Truck and gearbox rebuild shops keep telling us the same thing: somebody loses hours every week scrubbing greasy cases by hand. I'd like us to build them a front-loading cabinet parts washer, with a heated detergent tank, a turntable and hot spray all round the load. Shut the door, press start, walk away. Think 150 a year at a mid-range price: these people compare quotes, but it has to survive a working shop.

A load is up to 650 mm across, 800 mm tall and 340 kg. It comes in on an overhead hoist and may land 200 mm off centre before somebody straightens it. If a part shifts and jams, nothing may break. I want at least 250 L/min of spray and 300 L of solution, and it should reach 60 °C within two hours from 15 °C. They run an alkaline detergent with rust inhibitor at 60 to 80 °C. Parts bring chips, sludge and oil: one person must be able to clear chips and floating oil without draining the tank, and the nozzles mustn't clog. Anything under pump pressure has to stand 6.9 bar. Opening the door must stop spray and table, and the machine must never restart by itself after a power cut.

Sites give us 480 V three-phase, 60 Hz, on a 30 A circuit, a 1/2 in NPT water line and a 6 in (152 mm) steam duct overhead. With the door shut, stay within 1600 mm wide, 1800 deep and 2500 high, and under 700 kg empty so that a small forklift can place it. We're an ordinary fabricator with machining, welding and paint, and we can buy in castings, forgings, pressings, mouldings, extrusions and catalogue parts.

## Design

## What the load and the site settle

340 kg is 3335 N. Landing 200 mm off centre, it adds a 667 N m tilting moment, which the whole table support has to carry.

Heating 350 L from 15 to 60 °C takes 350 × 4.19 × 45 = 66 MJ. At 12 kW that is 1.53 h. At 9 kW it is 2.04 h before any losses, so too slow. At 18 kW the heaters alone draw 21.7 A, and the machine 30.1 A. Two 6 kW heaters it is.

## The main choices

| Choice | Taken | Alternative | Why it loses |
|---|---|---|---|
| Tank | Runs on 550 mm behind the cabinet; 350 L stands 266 mm deep | Tank under the cabinet only | 0.79 m² needs 444 mm of depth, which lifts the table about 180 mm and leaves the pump no place outside the spray |
| Door | The faceted front half swings away with its own top | Flat door under a fixed roof | The hoist rope stops 470 mm from the table's axis, so 340 kg needs a run-out carriage |
| Table drive | Rubber wheel on the rim, motor on the roof | Gear motor on the spindle | It sits in the runoff, needs about five times the torque and a slip clutch as well |
| Pump | Vertical immersion pump | End-suction pump beside the tank | A shaft seal in hot, gritty solution, and more width |

## Turning 340 kg in a wet box

A fixed spindle carries the hub on two taper roller bearings. Adding the drive wheel's 800 N, 104 mm above the spindle's shoulder, the moment there is 750 N m. On 40 mm diameter that gives 750 000 / 6283 = 119 MPa. 304 yields at about 205, a margin of 1.7 at rest. A load turning off centre reverses that stress every turn, and the shoulder's corner is drawn sharp: it needs a radius, and its fatigue is to be worked out.

Eight 40 × 8 spokes on edge carry the load and let spray through. A third of the load at the outer end of one spoke gives 1112 × 265 / 2133 = 138 MPa. S235 yields at 235, a margin of 1.7. Spokes 6 mm thick would see 1112 × 265 / 1600 = 184 MPa, a margin of 1.28 where 1.5 is usual. The 80 × 80 × 4 beam below would see (3335 × 934 / 4 + 667 000 / 2) / 29 350 = 38 MPa even without the cross beam that props it.

The drive wheel is on a sprung arm. The 475 N spring acts 150 mm from the pivot and the shaft 90 mm, so the tyre presses with at least 475 × 150 / (90 × cos 9°) = 800 N. At a friction of 0.2 it slips from 800 × 0.2 × 0.381 = 61 N m on, which is only 13 N m at a gear motor rated for 140. A jam therefore slips the tyre. Table speed is 7.1 × 160 / 762 = 1.5 rpm.

A jog button, while held, brings another side of the load to the front. Fed past the door switch, it would turn the table with the door open and could crush a hand. So the door switch feeds both paths to the table's contactor, the button's and the wash's. To jog, the operator shuts the door, and the tank must be filled above the low-water float.

## Spray that reaches every side

Eighteen nozzles of 15.8 L/min take 284 L/min at 4.1 bar: five above, five below and eight at the side. The side fans are 148 mm tall at the table's rim and stand at most 135 mm apart, so they overlap.

A 50 micron bag protects the 3.6 mm nozzle bores. Its vessel's lid at 6.9 bar lifts with 36 300 × 0.69 = 25.0 kN. Four M10 swing bolts share that at 108 MPa, where even class 4.6 yields at 240, and let the lid off without loose bolts.

## Chips, oil and levels

The pan under the table slopes 2° to a notch above the chip basket. The basket's rim, at 402 mm above the floor, is just over the overflow's lip at 399. The basket slides back under a rear hatch and lifts out with the tank full. A slow disc carries floating oil to wipers, a trough and a pail.

The low-water float stands at 320 mm, 126 above the heating elements. The pump's inlet is also above them, so the pump cannot bare them.

## Keeping water in and steam out

The door has no rubber seal to perish. Its ledge drips inside an upstand on the sill, and a skirt overlaps the upstand by 31 mm. A timer lets the blower clear the steam for 2 min after a wash.

## Materials and processes at 150 a year

Press tools would not pay, so sheet is laser-cut and bent. The welded sheet is also the frame, which saves the mass of a separate one.

| Pieces | Material | Process | What it asks of the shape |
|---|---|---|---|
| Tank, cabinet, door | S235; mostly 3 mm, floor 6, deck 4, door 2.5 | Laser, brake, MIG | Flat blanks, plain bends, 0.3 mm fit-up gaps |
| Table | S235 | Rolled strip, sawn flat bar, welded | Rim track and centre bore machined after welding |
| Hub | Cast iron | Sand casting, turned | Cored bore, stock on all faces |
| Spindle, drive shaft | Stainless 304 | Turned; shaft ground | Smooth lands for the seals |
| Pipework | S235 | Sawn, threaded | One size, 1-1/4 NPT |
| Filter vessel | S235 | Sawn tube, spun dome, turned flange | Round shell, dome and flange |
| Basket, filter cage, skimmer | Stainless 304 | Laser, bend, TIG | Mostly thin sheet, with slots |
| Blower casing, wheel, stand | S235 | Laser, roll, saw, weld | Flat blades; wheel balanced |
| Control box | DC01 | Laser, brake | 2 mm sheet |

Inside surfaces stay bare and oiled, because the detergent carries an inhibitor; stainless throughout would not suit a mid-range price. Bought in: pump, motors, heaters, floats, bearings, seals, drive wheel, nozzles, fittings, hinges, latch and switchgear.

## Order of assembly

1. Weld tank and cabinet, leak test, coat the outside.
2. Fit heaters, floats, valves and spray pipes.
3. Fit drive arm, spring, shaft and gear motor, then spindle, hub and table.
4. Lower in the pump; add basket, skimmer and lids.
5. Build the exhaust stand aside and bolt it on.
6. Mount and wire the control box.
7. Add the filter and its hose.
8. Hang the door; set latch and safety switch.

## Check against the brief

The model below still lacks the door lock, the cladding and the spindle's radius called for here. All three hold up its release.

| Target | Verdict |
|---|---|
| 650 across, 800 tall | Met: table 762, about 840 free inside the cabinet, 917 under the upper nozzles |
| 340 kg, 200 off centre | Spindle, spokes and beam hold at rest by calculation; the spindle's fatigue is still open; welds to be tested with a proof load |
| Overhead hoist | Met for a single rope: the header stops the rope 50 mm in front of the axis, so the load is pushed the last bit; you allow 200 mm before straightening. Not shown for spread slings: an 800 mm load ends 163 mm below the header, which they meet sooner; the tackle and its reach are to be settled |
| Jam breaks nothing | To be tested; slip depends on wet friction |
| 250 L/min | To be tested: 284 at the pump's rating; the nozzles need 3.2 bar for 250, leaving 0.9 bar for pipes and bag |
| 300 L | Met: 350 cold |
| 60 °C in 2 h | To be tested: 1.53 h for the water alone; steel and losses come on top |
| Detergent at up to 80 °C | To be worked out: whether 12 kW holds 80 against what shell and steam lose |
| Chips and oil without draining | Met for chips too big for the basket's 2.5 mm slots; finer ones settle in the tank and are raked out; skimming rate to be tested |
| Nozzles don't clog | Met for dirt from the tank: 50 micron bag ahead of 3.6 mm bores; scale from the bare pipes behind the bag is to be tested |
| 6.9 bar | Lid bolts hold by calculation; vessel and pipework to be tested |
| Door stops spray and table, no self-restart | Missed in part: no lock holds the door while the pump runs down. Met in the circuit: the door switch cuts pump and table, jog included, and the master relay has a manual reset; run-down to be tested |
| 30 A | Met: 14.4 + 6.5 + 0.4 + 0.9 + 0.6 = 22.8 A; for continuous load the usual limit is 80 %, or 24 A, so the motors' nameplate currents must be confirmed |
| Water line, duct | Met: 1/2 NPT valve; 150 mm collar inside the 152 duct |
| 1600 × 1800 × 2500 | Met: 1450 × 1620 × 2210 before cladding, which has 150 mm of width and 180 of depth left |
| 700 kg empty | To be weighed: 900 kg full less 360 L leaves 540 kg, and 160 kg for cladding, whose mass is still open |
| Mid-range price | Not costed |
| Press start, walk away | Met in the circuit: the dial timer ends the wash after 30 min at most |
| Survives a working shop | Not shown: the life of bearings, tyre and pump in gritty solution has to be calculated, then proved by an endurance run |

To be changed:
- The door has one switch and no lock: opened mid-wash, it lets out hot spray until the pump has run down. A locking switch must hold it shut that long, with a hand release for power cuts. Its place in front of the exhaust stand, its circuit and the strength of its striker are to be worked out.
- The uninsulated shell gets nearly as hot as the solution and can burn. It must be insulated and clad within reach; thickness and mass are to be worked out.
- The corner at the spindle's shoulder is sharp, and a load turning off centre could crack it there. It needs a radius that still lets the bearing seat; its size and the fatigue strength are to be worked out.

Trade-offs I accept:
- Without inhibitor the inside rusts.
- About 20 mm of solution stays below the drain and goes out with the sludge.
- The open door needs clear floor on the left.

design.py (build123d, millimetres) builds the pieces and their assembly, and ends with product, the parts list, where each made piece names the folder of its shop programs. Its other words: bodies: what moves as one, the first standing still; joins: how the copies of a body hold; joints: a tree, each at 0 in the pose drawn; stops: copies that meet at the end of a range; loops: pins that close a linkage; couples: gears, screws, belts and cables; followers: pushed along until they touch; springs: their two ends; order: each copy with the way it comes from, and how far; show: about six seconds of the product at work; along: threaded on before the wire is fixed; pushed: stays until it is moved on; carries: the load of its use; yearly: how many are made in a year; spec: the ratings, loads, sizes and flows of such a product; turn: leaves its place by turning; drives: what moves each axis; tools: tool points with their payload; harnesses: wires and cables with their ends, holds and runs, cut to length; fills: oil, gas, sand, potting or vacuum in a vessel, not drawn. Part 1 of 7:

FILE: design.py
"""Front-loading cabinet spray parts washer: 30 in turntable, 360 L heated tank, 5 hp pump, bag filter and steam exhaust."""

import math

from build123d import *
from build123d.topology import SkipClean


# Tank and cabinet
HALF = 470  # half the width, and the table's axis to the front and back
FACET = 208  # half the front facet
WALL = 3
SKIN = 2.5  # door, drain pan, heater box
PLATE = 4  # deck
FLOOR_T = 6
BEND_R = 3
INNER = HALF - WALL
SEAM_Y = -30  # where the door meets the cabinet
SIDE_END = 345  # rear edge of the cabinet's side
WALL_CORNER = 25  # radius where the cabinet's side rises from the tank's
REAR_FACET = 343  # half the cabinet's back
LAP = 30  # of the back inside the side walls
TANK_REAR = 1020
TANK_Z = 100
DECK_Z = 434
SILL_Z = 474
DOOR_Z = 516
ROOF_Z = 1650
BACK_Z = 406  # the cabinet's back ends above the solution, so the whole tank stands at one level
BACK_TONGUE = (80, 335)  # width and foot of the tongue that takes the cross beam
FIT_UP = 0.3  # gap at a welded joint
CLEAR = {4: 4.5, 5: 5.5, 6: 6.6, 8: 9, 10: 11, 12: 13.5}  # holes for screws, ISO 273
STUD_HOLE, WASHER_T = 10, 1.6  # for an M8 weld stud
STUD_FLANGE_T = 1
SILL_W, SILL_END = 60, -75  # behind the sill the tank's front rises to the door
SILL_SLOT, SILL_SLOT_IN, SILL_SLOT_PITCH = 25, 42.5, 115  # what passes the upstand drains back through them
CORNER_SLOT, CORNER_SLOT_AT = (22, 8), (447, -84)
UPSTAND_Z = (446, 511)
JAMB = [(0, 0), (0, -28), (17, -58)]
JAMB_Z = (480, 1644)
HEADER = (880, 40, 3)  # length, legs, wall
HEADER_Y = -10
SKID = (100, 4)
SKID_LONG, SKID_SHORT = 2 * HALF, 320
SKID_Y = (100, 965)
FRONT_SKID_Y = -412
ANCHOR_D, ANCHOR_FROM_END = 14, 35
BEAM = (80, 4)
BEAM_TOP = 408
CROSS_BEAM_T, CROSS_BEAM_Z = 8, 270
CROSS_LEG_W, CROSS_LEG_R, HEATER_PASS = 120, 40, 60
VENT_HOLE, BEAM_VENT_X = 10, 405
PAN_Z, PAN_SLOPE = 425, 2  # underside of the drain pan on the table's axis
DROP_X, DROP_Y = (-330, -110), 290  # the notch where the runoff falls into the basket
CLEAN_OUT, CLEAN_OUT_TURNS = (70, 385, 170), (0, -90, 180)  # near and far edge, and start of the chamfer
PAN_PANEL_LAP, PAN_HANDLE_R = 12, 290
DECK_BAR = (40, 8)
DECK_BAR_Y = 820
DECK_RIB_X = -49
BASKET_HATCH = (-260, 643, 385, 304)  # middle and size
SLUDGE_HATCH = (215, 917, 400, 140)
PUMP_HATCH = (215, 655, 440, 260)
LID_LAP = 15
LID_CLEAT = (120, 12, 5)
LID_HANDLE = (8, 110, 36, 12)  # rod, centres, height, bend
BASKET = (326, 260, 110, 20)  # width, length, depth, flange
BASKET_Y, BASKET_TOP = 402, 402  # its rim stands above the overflow's lip
BASKET_SLOT, BASKET_SLOT_PITCH, BASKET_SLOTS = (2.5, 38), (7.5, 50), 40
BASKET_HANDLE, BASKET_HANDLE_LAP = (6, 110, 38, 12), 13  # the rear one rises to the lid
FRONT_HANDLE, BASKET_BAND = (36, 77), 58.5  # the front one is cranked past the pan's lip, from the plain band of the basket's end
BASKET_DOORWAY_Z = 427  # heaped chips and the front handle pass under the cabinet's back here
MESH_T = 1.5
BASKET_RAIL, BASKET_STOP = (40, 3), (25, 5)
BASKET_RAIL_Y = (BASKET_Y - BASKET[1] / 2, DECK_BAR_Y - DECK_BAR[1] / 2)

# Door
DOOR_END = SEAM_Y - 3
DOOR_OPEN = 120
LEDGE_W, LEDGE_END = 80, -62  # it sheds the water inside the upstand
LEDGE_TAIL = [(HALF - SKIN, -38), (464.5, -38), (452, LEDGE_END)]  # beside the jamb
SKIRT_IN, SKIRT_END, SKIRT_RETURN, SKIRT_Z = 40, -83, 457, 480  # it hangs in front of the upstand and overlaps it
EAR_GAP, REST_GAP = 2, 0.2  # under the door; the hinges are tacked with the door shut and shimmed on its rest
DOOR_REST, REST_RAMP = (30, DOOR_Z - SILL_Z - REST_GAP, 10), (20, 5)  # a door that has sagged rides up the ramp before its tongue meets the switch
STILE = (50, 3)  # closed sections, which keep the open door from twisting
STILES = [(side * (HALF - SKIN - STILE[0] / 2), LEDGE_END - STILE[0] / 2) for side in (-1, 1)]
LIFT_BOSS, LIFT_Y = (30, 12, 16), -265  # outside, thread, height; over the door's centre of mass
HINGE_D, HINGE_BLOCK = 20, (25, 50, 16)
HINGE_L, HINGE_PIN, HINGE_RING = 120, (12, 43), 2
HINGE_X, HINGE_Y = -HALF - HINGE_D / 2, (SEAM_Y + DOOR_END) / 2
HINGE_Z = (660, 1085, 1510)
STOP_Z, STOP_T, STOP_REACH = 1638, 12, 110  # the roof and the door's top back it
BUFFER, BUFFER_STUD, BUFFER_THREAD = (20, 20), 18, (6, 21)
BUFFER_PAD, BUFFER_SQUEEZE = (40, 30, 8), 2.5
SHUT_BUFFER = (420, -20, 1631)  # on the header, where it loads the latch; two nuts set it
HANDLE = (20, 215, 58, 28)  # rod, centres, height, bend
HANDLE_Z, HANDLE_FROM_BEND = 1073, 90
BADGE_D, BADGE_Z, BADGE_TEETH = 132, 1538, 32
GUARD_LEG, GUARD_T = 11, 1
NOTICE = (165, 205, 0.8)
NOTICE_AT = (70, 935)
LATCH_Y, LATCH_Z, LATCH_REACH = -25, 1072, 49
LATCH_W, LATCH_T, LATCH_RIVET, LATCH_BASE, LATCH_HOLES = 44, 2.5, 6, 86, (-19, -76)  # places count from the lever's pivot
LEVER_L, LEVER_W, LEVER_R, LEVER_Z = 96, 32, 12, 15
BAIL_D, BAIL_X, BAIL_Z = 5, -13, 11
CATCH_L, CATCH_HOOK, CATCH_HOLES = 24, 23, (16, 27)  # the holes: behind the hook, and apart
PAD_T, LATCH_PAD_T = 6, 8
LATCH_PAD, LATCH_PAD_AT = (80, 34), -48.5
CATCH_PAD = (30, 48)
SWITCH_X, SWITCH_Y = 400, -17
SWITCH_W, SWITCH_H, SWITCH_HEAD, SWITCH_TAIL, SWITCH_HOLES = 31, 31, 33, 63, 20  # EN 50047
SWITCH_BOOT = (20, 8)  # where its cord leaves
SWITCH_PAD = (SWITCH_W + 6, 70)
TONGUE, TONGUE_IN, TONGUE_PLAY = (16, 3), 22, 1  # the opening door pulls it out and so forces the contact open
TONGUE_FOOT, TONGUE_HOLES, TONGUE_NOSE, SWITCH_FUNNEL = (36, 14), 26, 1, 1.5
STRIKER, STRIKER_Y = (70, 50, 35), -62  # width, foot, height; it is set to the switch once the door hangs
STRIKER_SLOT, STRIKER_HOLE, STRIKER_WASHER = 8, 17, (30, 8.4, 4)  # 4 each way: up and down, across and in depth
STRIKER_STUDS, TONGUE_WASHER = [(side * 19, -31) for side in (-1, 1)], (9, 4.3, 0.8)

# Turntable
TABLE_D, TABLE_TOP = 762, 644
RIM = (50, 6)
SPOKE = (40, 8)
SPOKES, SPOKE_FROM = 8, 55
CROSS_BAR = (25, 5)
CROSS_BAR_AT = (140, 220, 300)
CENTRE_D, CENTRE_T = 220, 10
CENTRE_Z = TABLE_TOP - SPOKE[0] - CENTRE_T
TABLE_BOLTS = 140
BOSS_D, BOSS_TOP = 100, 455
SPINDLE_FLANGE, SPINDLE_BOLTS, SPINDLE_PILOT, SPINDLE_RECESS, SPINDLE_TOP = 12, 80, 40, 5, 606
SEAL, SEAL_Z = (60, 80, 8), 503  # its lip faces out: spray and the cooling hub shut it, and fresh grease purges past it
SEAL_GRIP = 0.3  # a lip seal's rubber case is this much over its bore, DIN 3760
CIRCLIP, CIRCLIP_GROOVE = (2.5, 7, 8.5, 14), (83.5, 2.65)  # thickness, width, lugs and gap, DIN 472
BEARING_30208 = (40, 80, 19.75, 18, 16, 9.4)  # ISO 355: bore, outside, widths of the whole, the cone and the cup; roller
BEARING_30206 = (30, 62, 17.25, 16, 14, 7.5)
RACE_ANGLE = 14
CONE_PLAY, CUP_GRIP = 0.015, 0.04  # seats g6 and P7: the cups turn and are pressed in, the cones stand and slide on
SHOULDER_Z = 515
LOWER_CUP_Z = SHOULDER_Z + BEARING_30208[2]
UPPER_CUP_Z = 577
LOCK_NUT_Z = UPPER_CUP_Z + BEARING_30206[2]
HUB_D, HUB_Z, HUB_TOP, HUB_FLANGE = 100, 494, 612, (170, 16)
HUB_PILOT = HUB_D - 0.15  # centres the table
CAP_T = 8

# Table drive
WHEEL_D, WHEEL_W, WHEEL_Z = 160, 40, 599
TYRE_SQUEEZE = 1.8  # under 800 N from the sprung arm, which passes 60 N m at a friction of 0.2
TYRE_GROOVE, TYRE_GROOVES = 2.5, 3  # they drain the tread
DRIVE_ANGLE = 126
DRIVE_R = (TABLE_D + WHEEL_D) / 2 - TYRE_SQUEEZE
DRIVE_X, DRIVE_Y = DRIVE_R * math.cos(math.radians(DRIVE_ANGLE)), DRIVE_R * math.sin(math.radians(DRIVE_ANGLE))
DRIVE_SHAFT_D, DRIVE_SHAFT_PLAY, DRIVE_SHAFT_Z = 20, 0.02, (537, 1706)  # g6; it hangs from the motor, and its foot floats 5 up or down in its bearing
SHAFT_LEAD_IN = 3  # for the seals' lips
DRIVE_PIN_D, DRIVE_PIN_Z = 6, (591.5, 1686)
SLEEVE_D, SLEEVE_Z, SLEEVE_SCREW_Z = 40, (1668, 1744), 1719
COLUMN = (114.3, 6)  # 4 in schedule 40 pipe
COLUMN_SEAT = 2  # depth of the recess that centres it
WEEP_Z = 12
WINDOW_D, WINDOW_Z = 66, 44  # front and rear: pin, set screw and V-ring are reached through them
WINDOW_COVER, WINDOW_SCREW_TURN = (116, 78, 1.5), 48  # degrees, height, thickness; degrees from its middle
STOOL_TOP = 1750
GEAR_BOX = (-83, 37, 190)  # where the conduit meets the gear motor's terminal box
GEAR_FLANGE = (160, 110, 130, 12)  # outside, spigot, bolt circle, thickness: IEC 71 B5
FLANGE_BORE = 60
SHELF = (-335, -150, 386, 12)  # from x, to x, front edge, thickness
ARM_Z, ARM_T, ARM_W, ARM_L, ARM_TAIL = 545, 15, 44, 90, 60  # the pivot and the spring lie on either side of the shaft
ARM_ANGLE = 135  # the spring stands square to the cabinet's rear facet
PIVOT, PIVOT_PLAY = (10, 16), 0.1  # shoulder of the pivot screw, ISO 7379
ARM_BOSS = 80
FOOT_BEARING, FOOT_SEAL = (20, 47, 14), (20, 47, 7)  # 1204, self-aligning, for a shelf that is welded out of square; the lip faces out
RING_GRIP = 0.015  # its seat is M7
FOOT_BEARING_Z = (ARM_T - FOOT_BEARING[2]) / 2  # in the plane of the spring
FOOT_SEAL_Z = FOOT_BEARING_Z + FOOT_BEARING[2] + 2
HOUSING_D, HOUSING_PLAY, HOUSING_TOP = 60, 0.05, FOOT_SEAL_Z + FOOT_SEAL[2] + 1  # it is shut below, and comes off downward with bearing and seal
HOUSING_FLANGE, HOUSING_BOLTS = (90, 6), [(0, side * 38) for side in (-1, 1)]
HOUSING_FOOT, GREASE_ROOM, NIPPLE_Z = (52, 22), (38, 17), -12.5  # diameters and depths; grease rises through the bearing
SHELF_NOTCH = HOUSING_FLANGE[0] + 12
SPRING_WIRE, SPRING_D, SPRING_COILS, SPRING_FREE, SPRING_FITTED = 4.5, 32, 8, 84, 62  # 475 N
SPRING_PEG, SPRING_WASHER = (14, 18), (37, 21, 3)  # on the arm
SPRING_SEAT, SEAT_SPIGOT, SEAT_RECESS = 6, (22, 12), (10.5, 10)
JACK_BOSS, JACK_L = (25, 10, 15), 70  # the screw that loads and frees the spring is set from outside

# Keyways in hubs: width and depth
KEYWAY_6 = (6, 2.8)  # DIN 6885
KEYWAY_3_16 = (4.76, 2.2)  # ASME B17.1

# Taper pipe threads, ASME B1.20.1: major diameter, pitch, length made up
NPT_1_4 = (13.7, 1.411, 9)
NPT_1_2 = (21.3, 1.814, 13)
NPT_1 = (33.4, 2.209, 16)
NPT_1_1_4 = (42.2, 2.209, 17)
NPT_1_1_2 = (48.3, 2.209, 17)
NPT_2 = (60.3, 2.209, 19)
NPT_TAPER, PIPE_END_PITCH_D = 1 / 16, 39.55  # on the diameter; E0 of 1-1/4 NPT
HALF_COUPLINGS = {NPT_1_2: (28, 24), NPT_1: (44, 30), NPT_1_1_4: (57, 33.5), NPT_1_1_2: (64, 39.5), NPT_2: (76, 43)}  # outside and length, ASME B16.11
PIPE_D, PIPE_BORE = 42.4, 35.2  # 1-1/4 in pipe, wall 3.6
THREAD_D, MAKE_UP = NPT_1_1_4[0], NPT_1_1_4[2]
PIPE_THREAD = MAKE_UP + 3
ELBOW, ELBOW_45, FITTING_D, BAND_D, UNION_L = 44.5, 33, 50, 56, 57  # class 150 malleable fittings
TAKE_OUT = ELBOW - MAKE_UP
UNION_GAP = UNION_L / 2 - MAKE_UP

# Vertical immersion pump, bought with its motor and cover plate
PUMP_X, PUMP_Y = 135, 655
PUMP_PLATE = (210, 478, 310, 10)  # middle, length, width, thickness
PUMP_STUDS = [(x, PUMP_Y + side * 143) for x in (0, 340) for side in (-1, 1)]
MOTOR_Z = 560
MOTOR_FLANGE = (250, 215, 15)  # outside, bolt circle, thickness
PUMP_BOX = (168, 0, 175)  # where the conduit meets the motor's terminal box
PUMP_EYE = (128, 205)  # reach and height of the motor's two lifting eyes, well above the unit's centre of mass
CASING_D, CASING_Z, CASING_WALL = 226, (237, 305), 10
INLET_D, INLET_Z, EYE_D, BELL_D = 110, 215, 64, 90
OUTLET_Z, OUTLET_W, OUTLET_REACH, OUTLET_D, OUTLET_TAPPED = 265, 54, 135, 32, 20
IMPELLER_D, IMPELLER_Z, VANES = 160, (255, 280), 5
PUMP_SHAFT_D = 28

# Filter and pipework
FILTER_X, FILTER_Y = 660, 740
FILTER_D, FILTER_Z, FILTER_TOP = 203, 335, 812
FILTER_T = 4
DOME_H, DOME_KNUCKLE = 60, 42
FILTER_FLANGE = (230, 192, 20)
O_RING = (205, 5)
O_RING_GROOVE = (202, 215, 4)  # inner, outer, depth
FILTER_LID = (244, 18, 150, 8)  # outside, thickness, recess, its depth
LID_EAR = (142, 34)
LID_Z = FILTER_TOP + FILTER_FLANGE[2]
SWING_R, SWING_Z, SWING_EYE, SWING_PIN = 123, 792, 12, 10  # the eye of a bolt DIN 444 M10
LUG, LUG_TAIL = (5, 26), 32
PORT_D, PORT_REACH = HALF_COUPLINGS[NPT_1_1_4][0], 129.5
TAG_STUD_Z = (364, 398)
FILTER_IN_Z, FILTER_OUT_Z = 755, 490
SEAT_Z, SEAT_T, SEAT_BEVEL = 714, 8, 2  # its seal weld lies in the bevel
CAGE_D, CAGE_L, CAGE_RING, CAGE_T = 173, 403, 190, 1.5
CAGE_PLAY = 2  # in its seat
CAGE_LOOP, CAGE_LOOP_R, CAGE_LOOP_TURN = (4, 30, 95, 9), 91.5, 30  # two lifting loops rise out of the standing solution
CAGE_SLOT, CAGE_SLOTS, CAGE_ROWS = (36, 6), 8, 22  # degrees and height; the hoops between them bear the pump's whole pressure
CAGE_FLOOR_T, CAGE_HOLES = 5, (8, 120, 12)  # diameter, circle, count
CAGE_SEAL, CAGE_SEAL_GROOVE = (178, 3), (178, 186, 2.4)  # the O-ring; inner and outer wall and depth of its groove in the seat
BAG_COLLAR, BAG_T, COLLAR_SQUEEZE = (178, 5), 2, 1
BAG_STRAP = (25, 80, 70, 30)  # its sewn handle: width, grip, height over the cage, depth of its seams
RETAINER, RETAINER_RODS, RETAINER_ROD_D = (176, 150), 3, 8  # the ring under the lid that holds the bag down
RETAINER_Z = SEAT_Z + SEAT_T + WALL + BAG_COLLAR[1] - COLLAR_SQUEEZE
STRAP_Z, STRAP_W = (436, 700), 12
POST = (40, 3)
POST_Z, FILTER_ARM_Z = (270, 730), (290, 408)
POST_Y = FILTER_Y + (FILTER_D + POST[0]) / 2
RISER_X, RISER_UNION_Z = 405, 587
INLET_UNION_X = (RISER_X + ELBOW + FILTER_X - PORT_REACH) / 2
FEED_Y, FEED_Z = 205, 815
HOSE_ELBOW_Y = FEED_Y + FEED_Z - FILTER_OUT_Z  # the hose rises at 45 degrees
HOSE_SPAN = (FEED_Z - FILTER_OUT_Z) * math.sqrt(2)
HOSE = (38, 50)
BARB_HEX, BARB_L = 14, 46
SWIVEL = (47.8, 2.309, 11)  # G 1-1/2, ISO 228
SWIVEL_FACE, SWIVEL_COLLAR, SWIVEL_GASKET = 28, 3, 2  # the hose's union parts here
SWIVEL_NECK = 16  # where its nut slides back
GAUGE_X, GAUGE_RISE = 752, 38

# Spray manifold
UPRIGHT_X = 415
UPRIGHT_R = math.hypot(UPRIGHT_X, FEED_Y)
INWARD = (-UPRIGHT_X / UPRIGHT_R, -FEED_Y / UPRIGHT_R, 0)
LOWER_ARM_Z, UPPER_ARM_Z = 480, 1600
ARM_END_R = 80
ARM_NOZZLES = (115, 195, 260, 315, 360)  # from the table's axis
ON_ARMS = 2 * len(ARM_NOZZLES)
LOWER_NOZZLES = (680, 750)
SIDE_PITCH = 120  # the side fans are 148 tall at the table's rim, so they overlap there
UPPER_NOZZLES = [885 + SIDE_PITCH * k for k in range(6)]
NOZZLE_SEAT = PIPE_D / 2 + 3
NOZZLE_BOSS = (20, 9, 1)  # hole in the pipe, length, gap under the nozzle's hexagon
STAY = (92, 40, 6)
STAY_Z = (600, 1420)
U_BOLT_SPAN = PIPE_D + 8

# Heat, level, fill and drain
HEATER_BOX = [(585, TANK_Z), (585, 300), (555, 344), (HALF, 344)]
HEATER_BOX_Y = (SEAM_Y, 460)
HEATER_FRAME, HEATER_GASKET = (20, 5), (3, 2)  # width and thickness; free and squeezed
COVER_SPACER = (10, 5.3)  # in the gasket, under each screw
HEATER_AT = [(100, 170), (330, 170)]
HEATER_HEAD, HEATER_BLOCK = 44, (42, 22, 20)  # its terminal block
EARTH_POST, EARTH_POST_DOWN = (8, 8, 14), 20  # on each heater's head
HEATER_BOND, LIMITER_BOND = 95, 95  # from the unit's axis to its earth stud
PROBE_AT, PROBE_HEAD = (20, 240), 36
LIMITER_AT, LIMITER, LIMITER_NECK = (200, 235), (54, 44, 42), 22
FLOAT_AT, FLOAT_BOX = (945, 372), (62, 62, 42)  # it fills to 350 L, which are 360 L and stand at 380 when hot
LOW_FLOAT_AT, LOW_FLOAT_HEAD = (995, 320), 24  # the wash draws the level down by 14
DRAIN_AT = (-300, 146)  # as low as a seal weld all round allows; the heel goes out with the sludge
OVERFLOW_AT, OVERFLOW_BEND = (100, 351), 47.6  # an elbow turns up inside: its lip takes a wash's draw-down and the swell of heating
FILL_X, FILL_Z = 385, 835
FILL_AT = (FILL_X, HALF + REAR_FACET - FILL_X, FILL_Z)
FILL_ELBOW = (26.9, 21.1, 38)  # outside, bore and bend radius: it turns the water down onto the pan
HEATER_SOCKET, DRAIN_SOCKET, FLOAT_SOCKET, SMALL_SOCKET = (HALF_COUPLINGS[size][0] for size in (NPT_2, NPT_1_1_2, NPT_1, NPT_1_2))
SOCKET_OUT = 16

# Oil skimmer
DISC_D, DISC_T = 300, 2
DISC_X, DISC_Y, DISC_Z = -270, 880, 480
DISC_HUB = (30, 18, 10)
SKIMMER_Y = 905
SKIMMER_BRACKET = (330, 212, 95, 60)  # width, height, chamfer, foot
SKIMMER_STUDS = [(DISC_X + side * 110, SKIMMER_Y + 38) for side in (-1, 1)]
HOOD_DEPTH, HOOD_FOOT, HOOD_GAP = 56, 32, 48  # the trough leaves through the gap
HOOD_STUDS = [(x, SKIMMER_Y - HOOD_DEPTH - 19) for x, _ in SKIMMER_STUDS]
SKIMMER_BOLTS = 56
TROUGH = (50, 24, 145, 10)  # width, height, length, slot
TROUGH_FROM, TROUGH_DOWN, TROUGH_SLOPE, WIPER_L = 95, 18, 6, 60  # the wipers span only the band of the disc that dips
WIPER_LIP, WIPER_PRESS, WIPER_CLIP = (1.5, 9), 0.7, 2  # thickness and rise of a lip, which leans on the disc and is bent back so far
TROUGH_SCREWS, TROUGH_SCREW_H = (12, 55), 15
PAIL, PAIL_Z = (130, 150, 170), 250  # across the foot and the mouth, height
PAIL_SHELF = (170, 165, 90, 25)  # width, reach, and height of the cheeks at the wall and at the front

# Exhaust
STAND, STAND_X, STAND_Y, STAND_TOP = 465, 224.5, 335.5, 2147
STAND_ANGLE = (40, 4)
BASE_RAIL_H = 50
STAND_STUD = 22  # from the outer face of a base rail
STAND_STUDS = [(STAND_X + x * (STAND / 2 - STAND_STUD), STAND_Y + y * (STAND / 2 - STAND_STUD)) for x, y in ((0, -1), (1, 0), (-1, 0))]
BRACE = (530, 25, 4)
BRACE_Z, BRACE_ANGLE = 1968, 38
DISH_D, DISH_H = 670, 60
RIM_SLOT, RIM_SLOTS, RIM_SLOT_Z = (14, 5), 6, 44
OUTLET_GUARD = (10, 12.2, 8)  # slot, pitch, count; it keeps fingers from the wheel while the duct is off, ISO 13857
OUTLET_COLLAR_D, OUTLET_COLLAR_H = 150, 55  # takes the site's 6 in duct
BLOWER_Y, BLOWER_Z = 285, 1950
SCROLL_D, SCROLL_DROP, SCROLL_X, SCROLL_T = 344, 24, (34, 144), 2
THROAT = 100
GRILLE = (7.5, 10.5)  # slot, pitch
FAN_D, FAN_X, FAN_W, FAN_BLADES = 230, 128, 80, 6
FAN_HUB, FAN_HUB_X, FAN_SCREW_X = (40, 47), 112, 151  # its set screw lies outside the scroll
FAN_SHAFT_D, FAN_SHAFT_L, FOOT_TO_SHOULDER = 15.875, 47.6, 69.85  # NEMA 56
INLET_PLATE_D, INLET_BOLTS, INLET_SIDE_T = 280, 260, 5
DUCT_D, COLLAR_L = 152, 27
PEDESTAL_X, PEDESTAL_W = (215, 365), 170
MOTOR_FEET = (76.2, 123.8, 88.9)  # NEMA 56: along, across, shaft height
FIRST_FOOT_X = 230
FEET_X, FAN_SHOULDER_X = FIRST_FOOT_X + MOTOR_FEET[0] / 2, FIRST_FOOT_X - FOOT_TO_SHOULDER
PEDESTAL_Z = BLOWER_Z + MOTOR_FEET[2]
BLOWER_MOTOR_X = 190
BLOWER_BOX = (110, -97, -45)  # where the conduit meets the motor's terminal box
TIE = (35, 3)
TIE_Z = 2046
DRIP_X, DRIP_D, DRIP_WALL, DRIP_Z = 97, 16, 1.5, 1635
VENT_X, VENT_Y = -300, 150
VENT_COLLAR_D, VENT_COLLAR_H = 149, 28
VENT_SLOTS = 13
VENT_RISE, VENT_BEND, VENT_RUN, VENT_TURN = 66, 48, 110, 22
DUCT_WAY = [(-137, 255, 2015), (-26, BLOWER_Y, BLOWER_Z), (29, BLOWER_Y, BLOWER_Z)]
DUCT_BEND_R, DUCT_RIBS, DUCT_CUFF, DUCT_LEAD = 85, 20, 25, 80

# Control box
BOX_X, BOX_Y, BOX_Z = (475, 675), (65, 675), (1177, 1939)
BOX_T = 2
BOX_MID_X, BOX_MID_Y, BOX_MID_Z = sum(BOX_X) / 2, sum(BOX_Y) / 2, sum(BOX_Z) / 2
BOX_W, BOX_H = BOX_Y[1] - BOX_Y[0], BOX_Z[1] - BOX_Z[0]
BOX_RAIL_W, BOX_RAIL_Z = 80, (1195, 1600)
BOX_STUDS = [(y, z + 15) for y in (110, 630) for z in BOX_RAIL_Z]
BOX_FLANGE_W, BOX_FLANGE_Z = 50, BOX_Z[1]
BOX_FLANGE_SCREWS = [(STAND_Y + side * (STAND - STAND_ANGLE[0]) / 2, BOX_Z[1] + 14) for side in (-1, 1)]
BOX_MARGIN, BOX_LIP_H = 35, 14.5
BOX_DOOR_MARGIN, BOX_DOOR_X, BOX_DOOR_OPEN = 20, (677, 697), 100
GASKET = (16, 8)
PIANO_X, PIANO_Y, PIANO_L, PIANO_KNUCKLES, PIANO_PIN = 679.5, 80, 700, 14, 4
CLAMP_Y, CLAMP_Z = 665, [BOX_MID_Z + step * 275 for step in (-1, 0, 1)]
CLAMP_POST_D = 12
CLAMP_W, CLAMP_REACH = 16, 17
CLAMP_TIP, CLAMP_RAMP = 11, 20
LINK, LINK_PIVOT = (260, 20), (653, 260)  # the door's stay: centres and width, and where it turns in the box
TRACK, TRACK_SLOT = (30, 330), (19, 302)  # legs and length; from the door, and centres
TRACK_STUDS = [(side * 130, 0, 18) for side in (-1, 1)]
STAY_BRACKET = (50, 3)
SHOULDER, SHOULDER_HOLE = (8, 3.2), 6.2  # of the stay's screws, DIN 923
HASP = (25, 16, 3, 15, 8)  # legs, width, thickness, to the hole, hole
HASP_Z = 1646
LAMPS = [(BOX_MID_X + side * 50, 1793) for side in (-1, 1)]
SELECTOR_Z, TIMER_Z, TIMER_LEGEND_Z, START_Z, STOP_BUTTON_Z, CONTROLLER_Z, HOUR_METER_Z = 1704, 1604, 1553, 1490, 1416, 1332, 1262
OPERATORS = [(BOX_MID_X, z) for z in (SELECTOR_Z, START_Z, STOP_BUTTON_Z)]
DEVICE_HOLE, CUT_OUT_48, CUT_OUT_72 = 22.5, 45.3, 68.3  # IEC 60947-5-1 and IEC 61554
SUPPLY_AT, SUPPLY_HOLE = (570, 1852), 34
DISCONNECT_Y, DISCONNECT_Z, DISCONNECT_HOLE = 560, 1736, 22.5
SUPPLY_RISE, SUPPLY_OUT, SUPPLY_NIPPLE = 142, 30, 89
BLOCK_DEPTH, INSTRUMENT_DEPTH = 46, 60

# Back panel
PANEL = (480, 670, 2.5)  # its tapped holes have three threads
PANEL_X, PANEL_Y, PANEL_POST_D = 497, 392, 20
PANEL_POSTS = [(PANEL_Y + y * 225, BOX_MID_Z + z * 315) for y in (-1, 1) for z in (-1, 1)]
RAIL_Y, RAIL_Z, RAIL_L, RAIL_H = 366, (DISCONNECT_Z, 1536, 1350), 290, 7.5
WIRE_DUCT, WIRE_DUCT_Z = (40, 60, 1.5), (1836, 1636, 1436)  # width, height, wall
SIDE_DUCT_Y, SIDE_DUCT_Z, SIDE_DUCT_L = 200, 1591, 530
DUCT_SLOT, SLOT_PITCH = 15, 23
RAIL_SCREW_IN = 25
DISCONNECT, DISCONNECT_FEET, DISCONNECT_SHAFT = (46, 68, 56), 58, (6, 140)
TRANSFORMER_AT, TRANSFORMER_FEET = (570, RAIL_Z[1]), (84, 100)
TRANSFORMER_STRIP = (41, 86)  # face and height of its terminal strips
MOTOR_STARTERS, HEATER_STARTER = (58, 12, -34), 108  # pump, table, blower; heaters
RAIL_UNITS = {  # width, height, depth; terminals above and below; rail and places along it
    "Master relay": ((16, 78, 70), "11 12 14", "21 22 A1 A2", 0, [-121]),
    "Control breaker": ((17.8, 85, 68), "1", "2", 0, [-103]),
    "Transformer breaker": ((35.6, 85, 68), "1 3", "2 4", 0, [-75]),
    "Pump overload": ((45, 90, 78), "1 3 5 13", "2 4 6 14", 0, MOTOR_STARTERS[:1]),
    "Table overload": ((45, 90, 78), "1 3 5 13", "2 4 6 14", 0, MOTOR_STARTERS[1:2]),
    "Blower overload": ((45, 90, 78), "1 3 5", "2 4 6", 0, MOTOR_STARTERS[2:]),
    "Heater breaker": ((53.4, 85, 68), "1 3 5", "2 4 6", 0, [HEATER_STARTER]),
    "Week clock": ((35.6, 85, 64), "L N 11", "14 21 24", 1, [-109]),
    "Relay": ((16, 78, 70), "11 12 14", "21 22 A1 A2", 1, [-83]),
    "Delay relay": ((17.5, 78, 70), "11 12 14", "21 22 A1 A2", 1, [-65.5]),
    "Motor contactor": ((45, 58, 73), "1 3 5 13 23 A1", "2 4 6 14 24 A2", 1, MOTOR_STARTERS),
    "Heater contactor": ((45, 85, 97), "1 3 5 A1", "2 4 6 A2", 1, [HEATER_STARTER]),
    "Terminal block": ((32.8, 47.7, 42), "1 2 3 PE", "1 2 3 PE", 2, [33 * (k - 3.5) for k in range(8)]),
}
END_STOP, END_STOPS = (8, 44, 30), ((-134, 139), (-131, 135), (-136, 136))
TIE_MOUNT = (19, 4.5)
SUPPLY_TIE_Y, SUPPLY_TIE_Z, CORD_TIE_Y = (290, 470), 1878, (580, 555)
LOOM_Y, LOOM_TIE_Z = 138, (1570, 1455, 1345)
BOX_EARTH, DOOR_BOND, PANEL_EARTH, TANK_EARTH = (580, 1400), (630, 140, 1885), (SIDE_DUCT_Y, 1884), (260, 170)
EARTH_BAR, EARTH_BAR_AT, EARTH_BAR_FEET = (108, 10, 12), (572, 1380), 96
EARTH_WAYS, EARTH_PITCH = 12, 7
EARTH_TIE_X, EARTH_TIE_Z = 512, (1760, 1470)
LUG_T, LOCK_WASHER = 1, (11, 6.4, 0.7)  # the ring terminal and the toothed washer under an earth nut

# Conduits and cords
EMT_D, EMT_WALL, EMT_BEND_R = 23, 1.2, 115  # for 3/4 in thin-wall conduit
FLEX_D = 16
HUB_L, HUB_SOCKET, HUB_NUT = 28, 14, 11
ENTRY_NECK, ENTRY_THREAD, ENTRY_DEPTH = 4, 10, 17  # a connector in a motor's terminal box, from the conduit's end
KNOCKOUT, SMALL_KNOCKOUT = 25.5, 16.5
DROPS = HEATER_DROP, LEVEL_DROP, PUMP_DROP, GEAR_DROP = (555, 165), (528, 323), (570, 422), (512, 497)
HEATER_CONDUIT_X, LEVEL_CONDUIT_X, LEVEL_CONDUIT_Z = 505, 497, 372
HEATER_OFFSET_Z, LEVEL_OFFSET_Z = (1120, 800), (1090, 940)
HANGER_STUD, HANGER_FOOT = 25, 1.6
LEVEL_HANGER_Z, HEATER_HANGER_Z, TANK_HANGER_Y = 880, 780, 600
GEAR_HANGERS = (0.2, 0.8)  # along the gear conduit's slope
PULL_ELBOW = 36
FLOAT_HEAD = 35  # from its axis to the conduit's socket
BLOWER_ENTRY = (175, 1722)
FLEX_BEND_R, SMALL_BEND_R, SWEEP_R = 70, 55, 200
PUMP_CONDUIT_WAY = [(*PUMP_DROP, 1000), (548, 452, 905), (450, 515, 760)]  # it passes under the fill valve, clear of the water pipe
GEAR_CONDUIT_SAG, GEAR_CONDUIT_RISE = (400, 1065), 1350
CORD_D, CLIP_REACH, CLIP_STUD = 6.3, 6, 11
GLAND_H = 25
GLANDS = [(90, ROOF_Z + PAD_T + SWITCH_H / 2), (652, 1295), (652, 1262)]  # door switch, fill valve, skimmer
CORD_X, CORD_CLIP_X, CORD_CLIP_Z = -34, (300, 170, 40), (1180, 855, 530)
DECK_CLIP_Y, SKIMMER_CLIP, FILL_CLIP = (565, 712, 860), (-98, 978), (385, 1130)

X, Y, Z = Vector(1, 0, 0), Vector(0, 1, 0), Vector(0, 0, 1)
CUT = Mode.SUBTRACT
ON_BASE = (Align.CENTER, Align.CENTER, Align.MIN)


# Features that the pieces share; each works on the part that is being built


def at(point, way=Z, across=None):
    """The place at a point with z along way, and x along across."""
    return Plane(point, x_dir=across, z_dir=way).location


def spot(place, x=0, y=0, z=0):
    return (place * Pos(x, y, z)).position


def circle_of(d, count, start=0):
    return [(d / 2 * math.cos(a), d / 2 * math.sin(a)) for a in (math.radians(start + 360 * k / count) for k in range(count))]


def block(x0, x1, y0, y1, z0, z1, mode=Mode.ADD):
    with Locations(((x0 + x1) / 2, (y0 + y1) / 2, (z0 + z1) / 2)):
        Box(abs(x1 - x0), abs(y1 - y0), abs(z1 - z0), mode=mode)


def rod(d, length, start=(0, 0, 0), way=Z, mode=Mode.ADD):
    with Locations(at(start, way)):
        Cylinder(d / 2, length, align=ON_BASE, mode=mode)


def drill(d, depth, places=((0, 0, 0),), way=Z):
    with Locations(*[at(Vector(place), way) for place in places]):
        Cylinder(d / 2, depth, align=ON_BASE, mode=CUT)


def hexagon(flats, length, start=(0, 0, 0), way=Z, sides=6, mode=Mode.ADD):
    with BuildSketch(Plane(start, z_dir=way)) as outline:
        RegularPolygon(flats / 2, sides, major_radius=False)
    extrude(outline.sketch, length, mode=mode)


def pad(width, length, height, corner, middle=(0, 0, 0), mode=Mode.ADD):
    with BuildSketch(Plane(middle)) as outline:
        RectangleRounded(width, length, corner)
    extrude(outline.sketch, height, mode=mode)


def turned(*profile, mode=Mode.ADD):
    """Revolves corners given as (diameter, z) about z."""
    with BuildSketch(Plane.XZ) as section:
        Polygon(*[(d / 2, z) for d, z in profile], align=None)
    revolve(section.sketch.faces(), Axis.Z, mode=mode)


def prism(corners, height, plane=Plane.XY, radii=(), mode=Mode.ADD):
    """Extrudes an outline; radii pairs some of its corners with their fillets."""
    with BuildSketch(plane) as outline:
        Polygon(*corners, align=None)
        for corner, radius in radii:
            fillet(outline.vertices().sort_by_distance((*corner, 0))[0], radius)
    extrude(outline.sketch, height, dir=plane.z_dir, mode=mode)


def inset(path, by):
    """The path moved to its left."""
    ways = [(Vector(b) - Vector(a)).normalized() for a, b in zip(path, path[1:])]
    lefts = [Z.cross(way) for way in ways]
    moved = [Vector(p) + (a + b) * (by / (1 + a.dot(b))) for p, a, b in zip(path, lefts[:1] + lefts, lefts + lefts[-1:])]
    return [(p.X, p.Y) for p in moved]


def folded(path, thickness, width, plane=Plane.XY, radius=BEND_R):
    """Sheet bent along a path, with the metal to its left."""
    other, radii = inset(path, thickness), []
    for a, b, c, facing in zip(path, path[1:], path[2:], other[1:]):
        turns_left = (Vector(b) - Vector(a)).cross(Vector(c) - Vector(b)).Z > 0
        radii += [(b, radius + thickness * turns_left), (facing, radius + thickness * (not turns_left))]
    prism([*path, *other[::-1]], width, plane, radii)


def bent(points, radius, d, bore=0):
    """Rod or tube along straights and bends."""
    with BuildLine() as path:
        FilletPolyline(*points, radius=radius)
    with BuildSketch(Plane(points[0], z_dir=Vector(points[1]) - Vector(points[0]))) as section:
        Circle(d / 2)
        if bore:
            Circle(bore / 2, mode=CUT)
    sweep(section.sketch, path.wire())


def ring(outside, bore, length):
    with BuildPart() as piece:
        rod(outside, length)
        drill(bore, length)
    return piece.part


def flat(length, width, thickness, holes=(), d=0):
    with BuildPart() as piece:
        Box(length, width, thickness, align=ON_BASE)
        if holes:
            drill(d, thickness, holes)
    return piece.part


def angle_bar(leg_x, leg_y, wall, length):
    with BuildPart() as piece:
        prism([(0, 0), (leg_x, 0), (leg_x, wall), (wall, wall), (wall, leg_y), (0, leg_y)], length, Plane.XY.offset(-length / 2))
    return piece.part


def square_tube(side, wall, length):
    with BuildPart() as piece:
        with BuildSketch():
            RectangleRounded(side, side, 2 * wall)
            RectangleRounded(side - 2 * wall, side - 2 * wall, wall, mode=CUT)
        extrude(amount=length / 2, both=True)
    return piece.part


def bow_path(centres, height):
    return [(-centres / 2, 0, 0), (-centres / 2, 0, height), (centres / 2, 0, height), (centres / 2, 0, 0)]


def bow(d, centres, height, radius):
    bent(bow_path(centres, height), radius, d)


def bay(end=SEAM_Y):
    """The plan of the faceted front, from the left side round to the right."""
    return [(-HALF, end), (-HALF, -FACET), (-FACET, -HALF), (FACET, -HALF), (HALF, -FACET), (HALF, end)]


def cabinet_back():
    """The plan of the cabinet's back, from the right side round to the left."""
    corner = HALF + REAR_FACET - INNER
    return [(INNER, SIDE_END - LAP), (INNER, corner), (REAR_FACET, HALF), (-REAR_FACET, HALF), (-INNER, corner), (-INNER, SIDE_END - LAP)]


def under_pan(y):
    """The height of the drain pan's underside."""
    return PAN_Z - y * math.tan(math.radians(PAN_SLOPE))


def bends(path, radius):
    return [(corner, radius) for corner in path[1:-1]]


def on_right(x, y, z):
    return at((x, y, z), X, Y)


def on_box_front(x, z):
    return at((x, BOX_Y[0], z), -Y, X)


def along_track(opening):
    """Where the stay's sliding screw stands on the box door, as a y of the shut door."""
    hinge = Vector(PIANO_X, PIANO_Y)
    pivot = hinge + (Vector(LINK_PIVOT) - hinge).rotate(Axis.Z, opening)
    return pivot.Y + math.sqrt(LINK[0] ** 2 - (TRACK_X - pivot.X) ** 2)


# Places and lengths that follow from the sizes
HANDLE_PLACE = at(Vector(HALF, -FACET, HANDLE_Z) - (X + Y).normalized() * HANDLE_FROM_BEND, X - Y, Z)
BUFFER_PLACE = Pos(HINGE_X, HINGE_Y, STOP_Z) * Rot(0, 0, -DOOR_OPEN) * at((HINGE_D / 2 - BUFFER[1], -STOP_REACH, 0), X, Y)
SHUT_BUFFER_PLACE = at(SHUT_BUFFER, -Y, X)
BUFFER_PAD_PLACES = [at((x, y, ROOF_Z - SKIN - BUFFER_PAD[1] / 2), way, Z.cross(way)) for x, y, way in (
    (SKIN - HALF, HINGE_Y - STOP_REACH, X), (SHUT_BUFFER[0], SHUT_BUFFER[1] - BUFFER[1] + BUFFER_SQUEEZE, -Y))]
HINGE_PLACES = [at((-HALF, HINGE_Y, z), -X, -Y) for z in HINGE_Z]
LATCH_PLACE = on_right(HALF + LATCH_PAD_T, LATCH_Y, LATCH_Z)
SWITCH_PLACE = Pos(SWITCH_X, SWITCH_Y, ROOF_Z + PAD_T) * Rot(0, 0, 180)
STRIKER_PLACE = Pos(SWITCH_X, STRIKER_Y, ROOF_Z)
TONGUE_PLACE = at((SWITCH_X, STRIKER_Y, ROOF_Z + PAD_T + SWITCH_H / 2), Y, X)
PAN_PLACE = Pos(0, 0, PAN_Z) * Rot(-PAN_SLOPE, 0, 0)
PAN_PANEL_PLACES = [PAN_PLACE * Pos(0, 0, SKIN) * Rot(0, 0, turn) for turn in CLEAN_OUT_TURNS]
DRIVE_PLACE = Pos(DRIVE_X, DRIVE_Y) * Rot(0, 0, ARM_ANGLE)
SPRING_PLACE = DRIVE_PLACE * on_right(ARM_W / 2 + SPRING_WASHER[2], ARM_TAIL, ARM_Z + ARM_T / 2)
JACK_PLACE = SPRING_PLACE * Pos(0, 0, (HALF + REAR_FACET - SPRING_PLACE.position.dot(Y - X)) / math.sqrt(2))
GEAR_PLACE = Pos(DRIVE_X, DRIVE_Y, STOOL_TOP)
WINDOW_PLACE = Pos(DRIVE_X, DRIVE_Y, ROOF_Z + WINDOW_Z)
WINDOW_SCREW_WAYS = [way.rotate(Axis.Z, side * WINDOW_SCREW_TURN) for way in (-Y, Y) for side in (-1, 1)]
ARM_PLACE = DRIVE_PLACE * Pos(0, 0, ARM_Z)
PUMP_PLACE = Pos(PUMP_X, PUMP_Y)
FILTER_PLACE = Pos(FILTER_X, FILTER_Y)
SWING_PLACES = [FILTER_PLACE * Rot(0, 0, 45 + 90 * k) * Pos(SWING_R, 0, SWING_Z) for k in range(4)]
HOSE_PLACE = at((FILTER_X, FEED_Y, FEED_Z), Y - Z, X)
ARM_PLACES = [at(Vector(UPRIGHT_X, FEED_Y, z) + Vector(INWARD) * TAKE_OUT, INWARD, spray) for z, spray in ((LOWER_ARM_Z, Z), (UPPER_ARM_Z, -Z))]
FILL_PLACE = at(FILL_AT, X + Y, Z) * Pos(0, 0, SOCKET_OUT)
DRAIN_PLACE = at((DRAIN_AT[0], TANK_REAR - WALL + HALF_COUPLINGS[NPT_1_1_2][1], DRAIN_AT[1]), Y, Z)
DRAIN_BALL = 45
SENSOR_PLACES = PROBE_PLACE, LIMITER_PLACE, LOW_FLOAT_PLACE = [on_right(HALF + SOCKET_OUT, *place) for place in (PROBE_AT, LIMITER_AT, LOW_FLOAT_AT)]
HEATER_COVER = (HEATER_BOX_Y[1] - HEATER_BOX_Y[0] - 2 * SKIN, HEATER_BOX[1][1] - TANK_Z - 2)  # flush between the ends, under the eave
HEATER_COVER_PLACE = on_right(HEATER_BOX[0][0] - SKIN - HEATER_GASKET[1], sum(HEATER_BOX_Y) / 2, TANK_Z + HEATER_COVER[1] / 2)
HEATER_SCREWS = [(x * (HEATER_COVER[0] - HEATER_FRAME[0]) / 2, y * (HEATER_COVER[1] - HEATER_FRAME[0]) / 2) for x in (-1, 0, 1) for y in (-1, 1)]
SKIMMER_PLACE = at((DISC_X, SKIMMER_Y + WALL, DISC_Z), Y, Z)
TROUGH_PLACE = Pos(DISC_X - TROUGH_FROM, DISC_Y, DISC_Z - TROUGH_DOWN) * Rot(0, 0, 180) * Rot(0, TROUGH_SLOPE, 0)
STAND_SIDES = [Pos(STAND_X, STAND_Y) * Rot(0, 0, 90 * k) * Pos(0, -STAND / 2) for k in range(4)]
BLOWER_MOTOR_PLACE = Pos(BLOWER_MOTOR_X, BLOWER_Y, BLOWER_Z)
FAN_PLACE = on_right(FAN_X, BLOWER_Y, BLOWER_Z)
VENT_PLACE = Pos(VENT_X, VENT_Y, ROOF_Z) * Rot(0, 0, VENT_TURN)
VENT_CORNER = Z * VENT_RISE
VENT_WAY = Z.rotate(Axis.Y, VENT_BEND)
VENT_END = VENT_CORNER + VENT_WAY * VENT_RUN
CUFF_PLACES = [VENT_PLACE * at(VENT_END - VENT_WAY * DUCT_CUFF, VENT_WAY, Y), at(DUCT_WAY[-1], -X, Y)]
DISCONNECT_PLACE = on_right(BOX_DOOR_X[1], DISCONNECT_Y, DISCONNECT_Z)
TRACK_X, LINK_Z = BOX_DOOR_X[1] - BOX_T - STUD_FLANGE_T - TRACK_SLOT[0], BOX_Z[0] + BOX_T + STAY_BRACKET[0]
TRACK_PLACE = at((TRACK_X + TRACK_SLOT[0], along_track(BOX_DOOR_OPEN) + (FIT_UP + TRACK_SLOT[1]) / 2, LINK_Z + WALL + 0.1), Z, Y)
LINK_PLACE = at((*LINK_PIVOT, LINK_Z), Z, Vector(TRACK_X, along_track(0)) - Vector(LINK_PIVOT))
PANEL_FACE = PANEL_X + PANEL[2]
RAIL_PLACES = [on_right(PANEL_FACE + RAIL_H, RAIL_Y, z) for z in RAIL_Z]
DUCT_PLACES = [on_right(PANEL_FACE, RAIL_Y, z) for z in WIRE_DUCT_Z]
SIDE_DUCT_PLACE = at((PANEL_FACE, SIDE_DUCT_Y, SIDE_DUCT_Z), X, Z)
SWITCH_BLOCK_PLACE = on_right(PANEL_FACE, DISCONNECT_Y, DISCONNECT_Z)
EARTH_BAR_PLACE = on_right(PANEL_FACE, *EARTH_BAR_AT)
EARTH_BAR_SCREWS = [EARTH_BAR_PLACE * Pos(side * EARTH_BAR_FEET / 2, 0, EARTH_BAR[2]) for side in (-1, 1)]
RAIL_SCREWS = [place * Pos(side * span / 2, 0, seat) for places, span, seat in (
    (RAIL_PLACES, RAIL_L - 2 * RAIL_SCREW_IN, 1 - RAIL_H), (DUCT_PLACES, RAIL_L - 2 * RAIL_SCREW_IN, WIRE_DUCT[2]),
    ([SIDE_DUCT_PLACE], SIDE_DUCT_L - 2 * RAIL_SCREW_IN, WIRE_DUCT[2]), ([SWITCH_BLOCK_PLACE], DISCONNECT_FEET, 3)) for place in places for side in (-1, 1)]
TRANSFORMER_PLACE = on_right(PANEL_FACE, *TRANSFORMER_AT)
TRANSFORMER_HOLES = [(x * TRANSFORMER_FEET[0] / 2, y * TRANSFORMER_FEET[1] / 2) for x in (-1, 1) for y in (-1, 1)]
PUMP_OUTLET = Vector(0, FILTER_Y - PUMP_Y, OUTLET_Z)
SKIMMER_HOLES = circle_of(SKIMMER_BOLTS * math.sqrt(2), 4, 45)
FOOT_HOLES = [(x * MOTOR_FEET[0] / 2, y * MOTOR_FEET[1] / 2) for x in (-1, 1) for y in (-1, 1)]
ELBOW_SCREWS = [way * (PULL_ELBOW - HUB_SOCKET / 2) - Y * (EMT_D / 2) for way in (X, Z)]
FILTER_PORTS = [(FILTER_IN_Z, -X), (FILTER_OUT_Z, -Y), (FILTER_OUT_Z, X)]
FILTER_DRAIN_Z = FILTER_Z - DOME_H - SOCKET_OUT
LEG_Z = (ROOF_Z + BASE_RAIL_H, STAND_TOP - STAND_ANGLE[0])
WRAP_X = SCROLL_X[0] + INLET_SIDE_T
SCROLL_W = SCROLL_X[1] - WALL - WRAP_X
BLOWER_OUTLET = Vector(WRAP_X + SCROLL_W / 2, BLOWER_Y + (SCROLL_D - THROAT) / 2)
CUT_OFF = math.sqrt((SCROLL_D / 2) ** 2 - (SCROLL_D / 2 - THROAT) ** 2)
THROAT_H = math.floor(STAND_TOP - BLOWER_Z + SCROLL_DROP - CUT_OFF)

TAIL_PLACE = HOSE_PLACE * Pos(0, 0, ELBOW + SWIVEL_FACE + SWIVEL_GASKET)
HOSE_ENDS = (ELBOW + SWIVEL_FACE + SWIVEL_GASKET + SWIVEL_NECK + 1, round(HOSE_SPAN - ELBOW_45 - BARB_HEX - 1.5) + 0.5)
PIPES = {  # length, and places of the nozzles
    "Discharge pipe": (RISER_X - TAKE_OUT - PUMP_X - OUTLET_REACH + MAKE_UP, []),
    "Riser": (RISER_UNION_Z - UNION_GAP - OUTLET_Z - TAKE_OUT, []),
    "Upper riser": (FILTER_IN_Z - TAKE_OUT - RISER_UNION_Z - UNION_GAP, []),
    "Close nipple": (INLET_UNION_X - UNION_GAP - RISER_X - TAKE_OUT, []),
    "Outlet nipple": (FILTER_Y - PORT_REACH - HOSE_ELBOW_Y - ELBOW_45 + 2 * MAKE_UP, []),
    "Feed pipe": (FILTER_X - UPRIGHT_X - 2 * TAKE_OUT, []),
    "Lower upright": (FEED_Z - LOWER_ARM_Z - 2 * TAKE_OUT, [z - LOWER_ARM_Z - TAKE_OUT for z in LOWER_NOZZLES]),
    "Upper upright": (UPPER_ARM_Z - FEED_Z - 2 * TAKE_OUT, [z - FEED_Z - TAKE_OUT for z in UPPER_NOZZLES]),
    "Spray arm": (round(UPRIGHT_R - TAKE_OUT - ARM_END_R), [round(UPRIGHT_R - TAKE_OUT - r) for r in ARM_NOZZLES]),
}


# Tank and cabinet: one watertight MIG weldment


def make_tank_floor():
    front = inset(bay(TANK_REAR - WALL), WALL)
    with BuildPart() as floor:
        prism(front, FLOOR_T, radii=bends(front, BEND_R))
    return floor.part


def make_tank_front():
    ears = DOOR_Z - EAR_GAP - TANK_Z
    with BuildPart() as front:
        folded(bay(), WALL, ears)
        block(-HALF, HALF, -HALF, SILL_END, SILL_Z - WALL - TANK_Z, ears, CUT)
    return front.part


def side_wall():
    deck, roof = DECK_Z - PLATE, ROOF_Z - WALL
    prism([(SEAM_Y, TANK_Z), (TANK_REAR, TANK_Z), (TANK_REAR, deck), (SIDE_END, deck), (SIDE_END, roof), (SEAM_Y, roof)], WALL, Plane.YZ, [((SIDE_END, deck), WALL_CORNER)])


def make_left_wall():
    with BuildPart() as wall:
        side_wall()
    return wall.part


def make_right_wall():
    with BuildPart() as wall:
        side_wall()
        drill(HEATER_SOCKET + FIT_UP, WALL, [(0, *place) for place in HEATER_AT], X)
        drill(SMALL_SOCKET + FIT_UP, WALL, [(0, *place) for place in (PROBE_AT, LIMITER_AT, LOW_FLOAT_AT)], X)
        drill(FLOAT_SOCKET + FIT_UP, WALL, [(0, *FLOAT_AT)], X)
        drill(PIPE_D + 6, WALL, [(0, FEED_Y, FEED_Z)], X)
    return wall.part


def make_tank_back():
    with BuildPart() as back:
        block(-INNER, INNER, -WALL, 0, TANK_Z, DECK_Z - PLATE)
        drill(DRAIN_SOCKET + FIT_UP, WALL, [(DRAIN_AT[0], 0, DRAIN_AT[1])], -Y)
        drill(FLOAT_SOCKET + FIT_UP, WALL, [(OVERFLOW_AT[0], 0, OVERFLOW_AT[1])], -Y)
    return back.part


def make_cabinet_back():
    width, foot = BACK_TONGUE
    with BuildPart() as back:
        folded(cabinet_back(), WALL, ROOF_Z - WALL - foot, Plane.XY.offset(foot))
        for side in (-1, 1):
            block(side * width / 2, side * HALF, 0, HALF, foot, BACK_Z, CUT)
        block(*DROP_X, INNER, HALF, foot, BASKET_DOORWAY_Z, CUT)
        drill(SMALL_SOCKET + FIT_UP, 2 * WALL, [FILL_AT], -X - Y)
        drill(CLEAR[JACK_BOSS[1]], 2 * WALL, [JACK_PLACE.position], X - Y)
    return back.part


def duct_grille():
    """Slots across the duct's bore keep hands and rags from the blower"""
    with BuildSketch(mode=Mode.PRIVATE) as slots:
        for y in (GRILLE[1] * (k - VENT_SLOTS // 2) for k in range(VENT_SLOTS)):
            with Locations((0, y)):
                SlotOverall(round(2 * math.sqrt((DUCT_D / 2 - 7) ** 2 - y * y)), GRILLE[0])
    return slots.sketch


def make_roof():
    with BuildPart() as roof:
        prism([(-HALF, SEAM_Y), (HALF, SEAM_Y), (HALF, SIDE_END), (SIDE_END, HALF), (-SIDE_END, HALF), (-HALF, SIDE_END)], WALL)
        extrude(Pos(VENT_X, VENT_Y) * duct_grille(), WALL, mode=CUT)
        drill(DRIVE_SHAFT_D + 2, WALL, [(DRIVE_X, DRIVE_Y)])
        drill(DRIP_D + 6, WALL, [(DRIP_X, BLOWER_Y)])
    return roof.part


def make_sill():
    outer, inner, gutter = (inset(bay(SILL_END), by) for by in (0, SILL_W, SILL_SLOT_IN))
    with BuildPart() as sill:
        prism(outer + inner[::-1], WALL, radii=[*bends(outer, BEND_R + WALL), *bends(inner, BEND_R + WALL), (inner[0], BEND_R), (inner[-1], BEND_R)])
        with BuildSketch():
            for start, end in zip(map(Vector, gutter), map(Vector, gutter[1:])):
                count = round((end - start).length / SILL_SLOT_PITCH)
                pitch = (end - start).length // count
                with Locations(at((start + end) / 2, Z, end - start)):
                    with GridLocations(pitch, 1, count, 1):
                        SlotOverall(pitch - SILL_SLOT, SILL_SLOT)
            with Locations(*[(side * CORNER_SLOT_AT[0], CORNER_SLOT_AT[1]) for side in (-1, 1)]):
                SlotOverall(*CORNER_SLOT)
        extrude(amount=WALL, mode=CUT)
    return sill.part
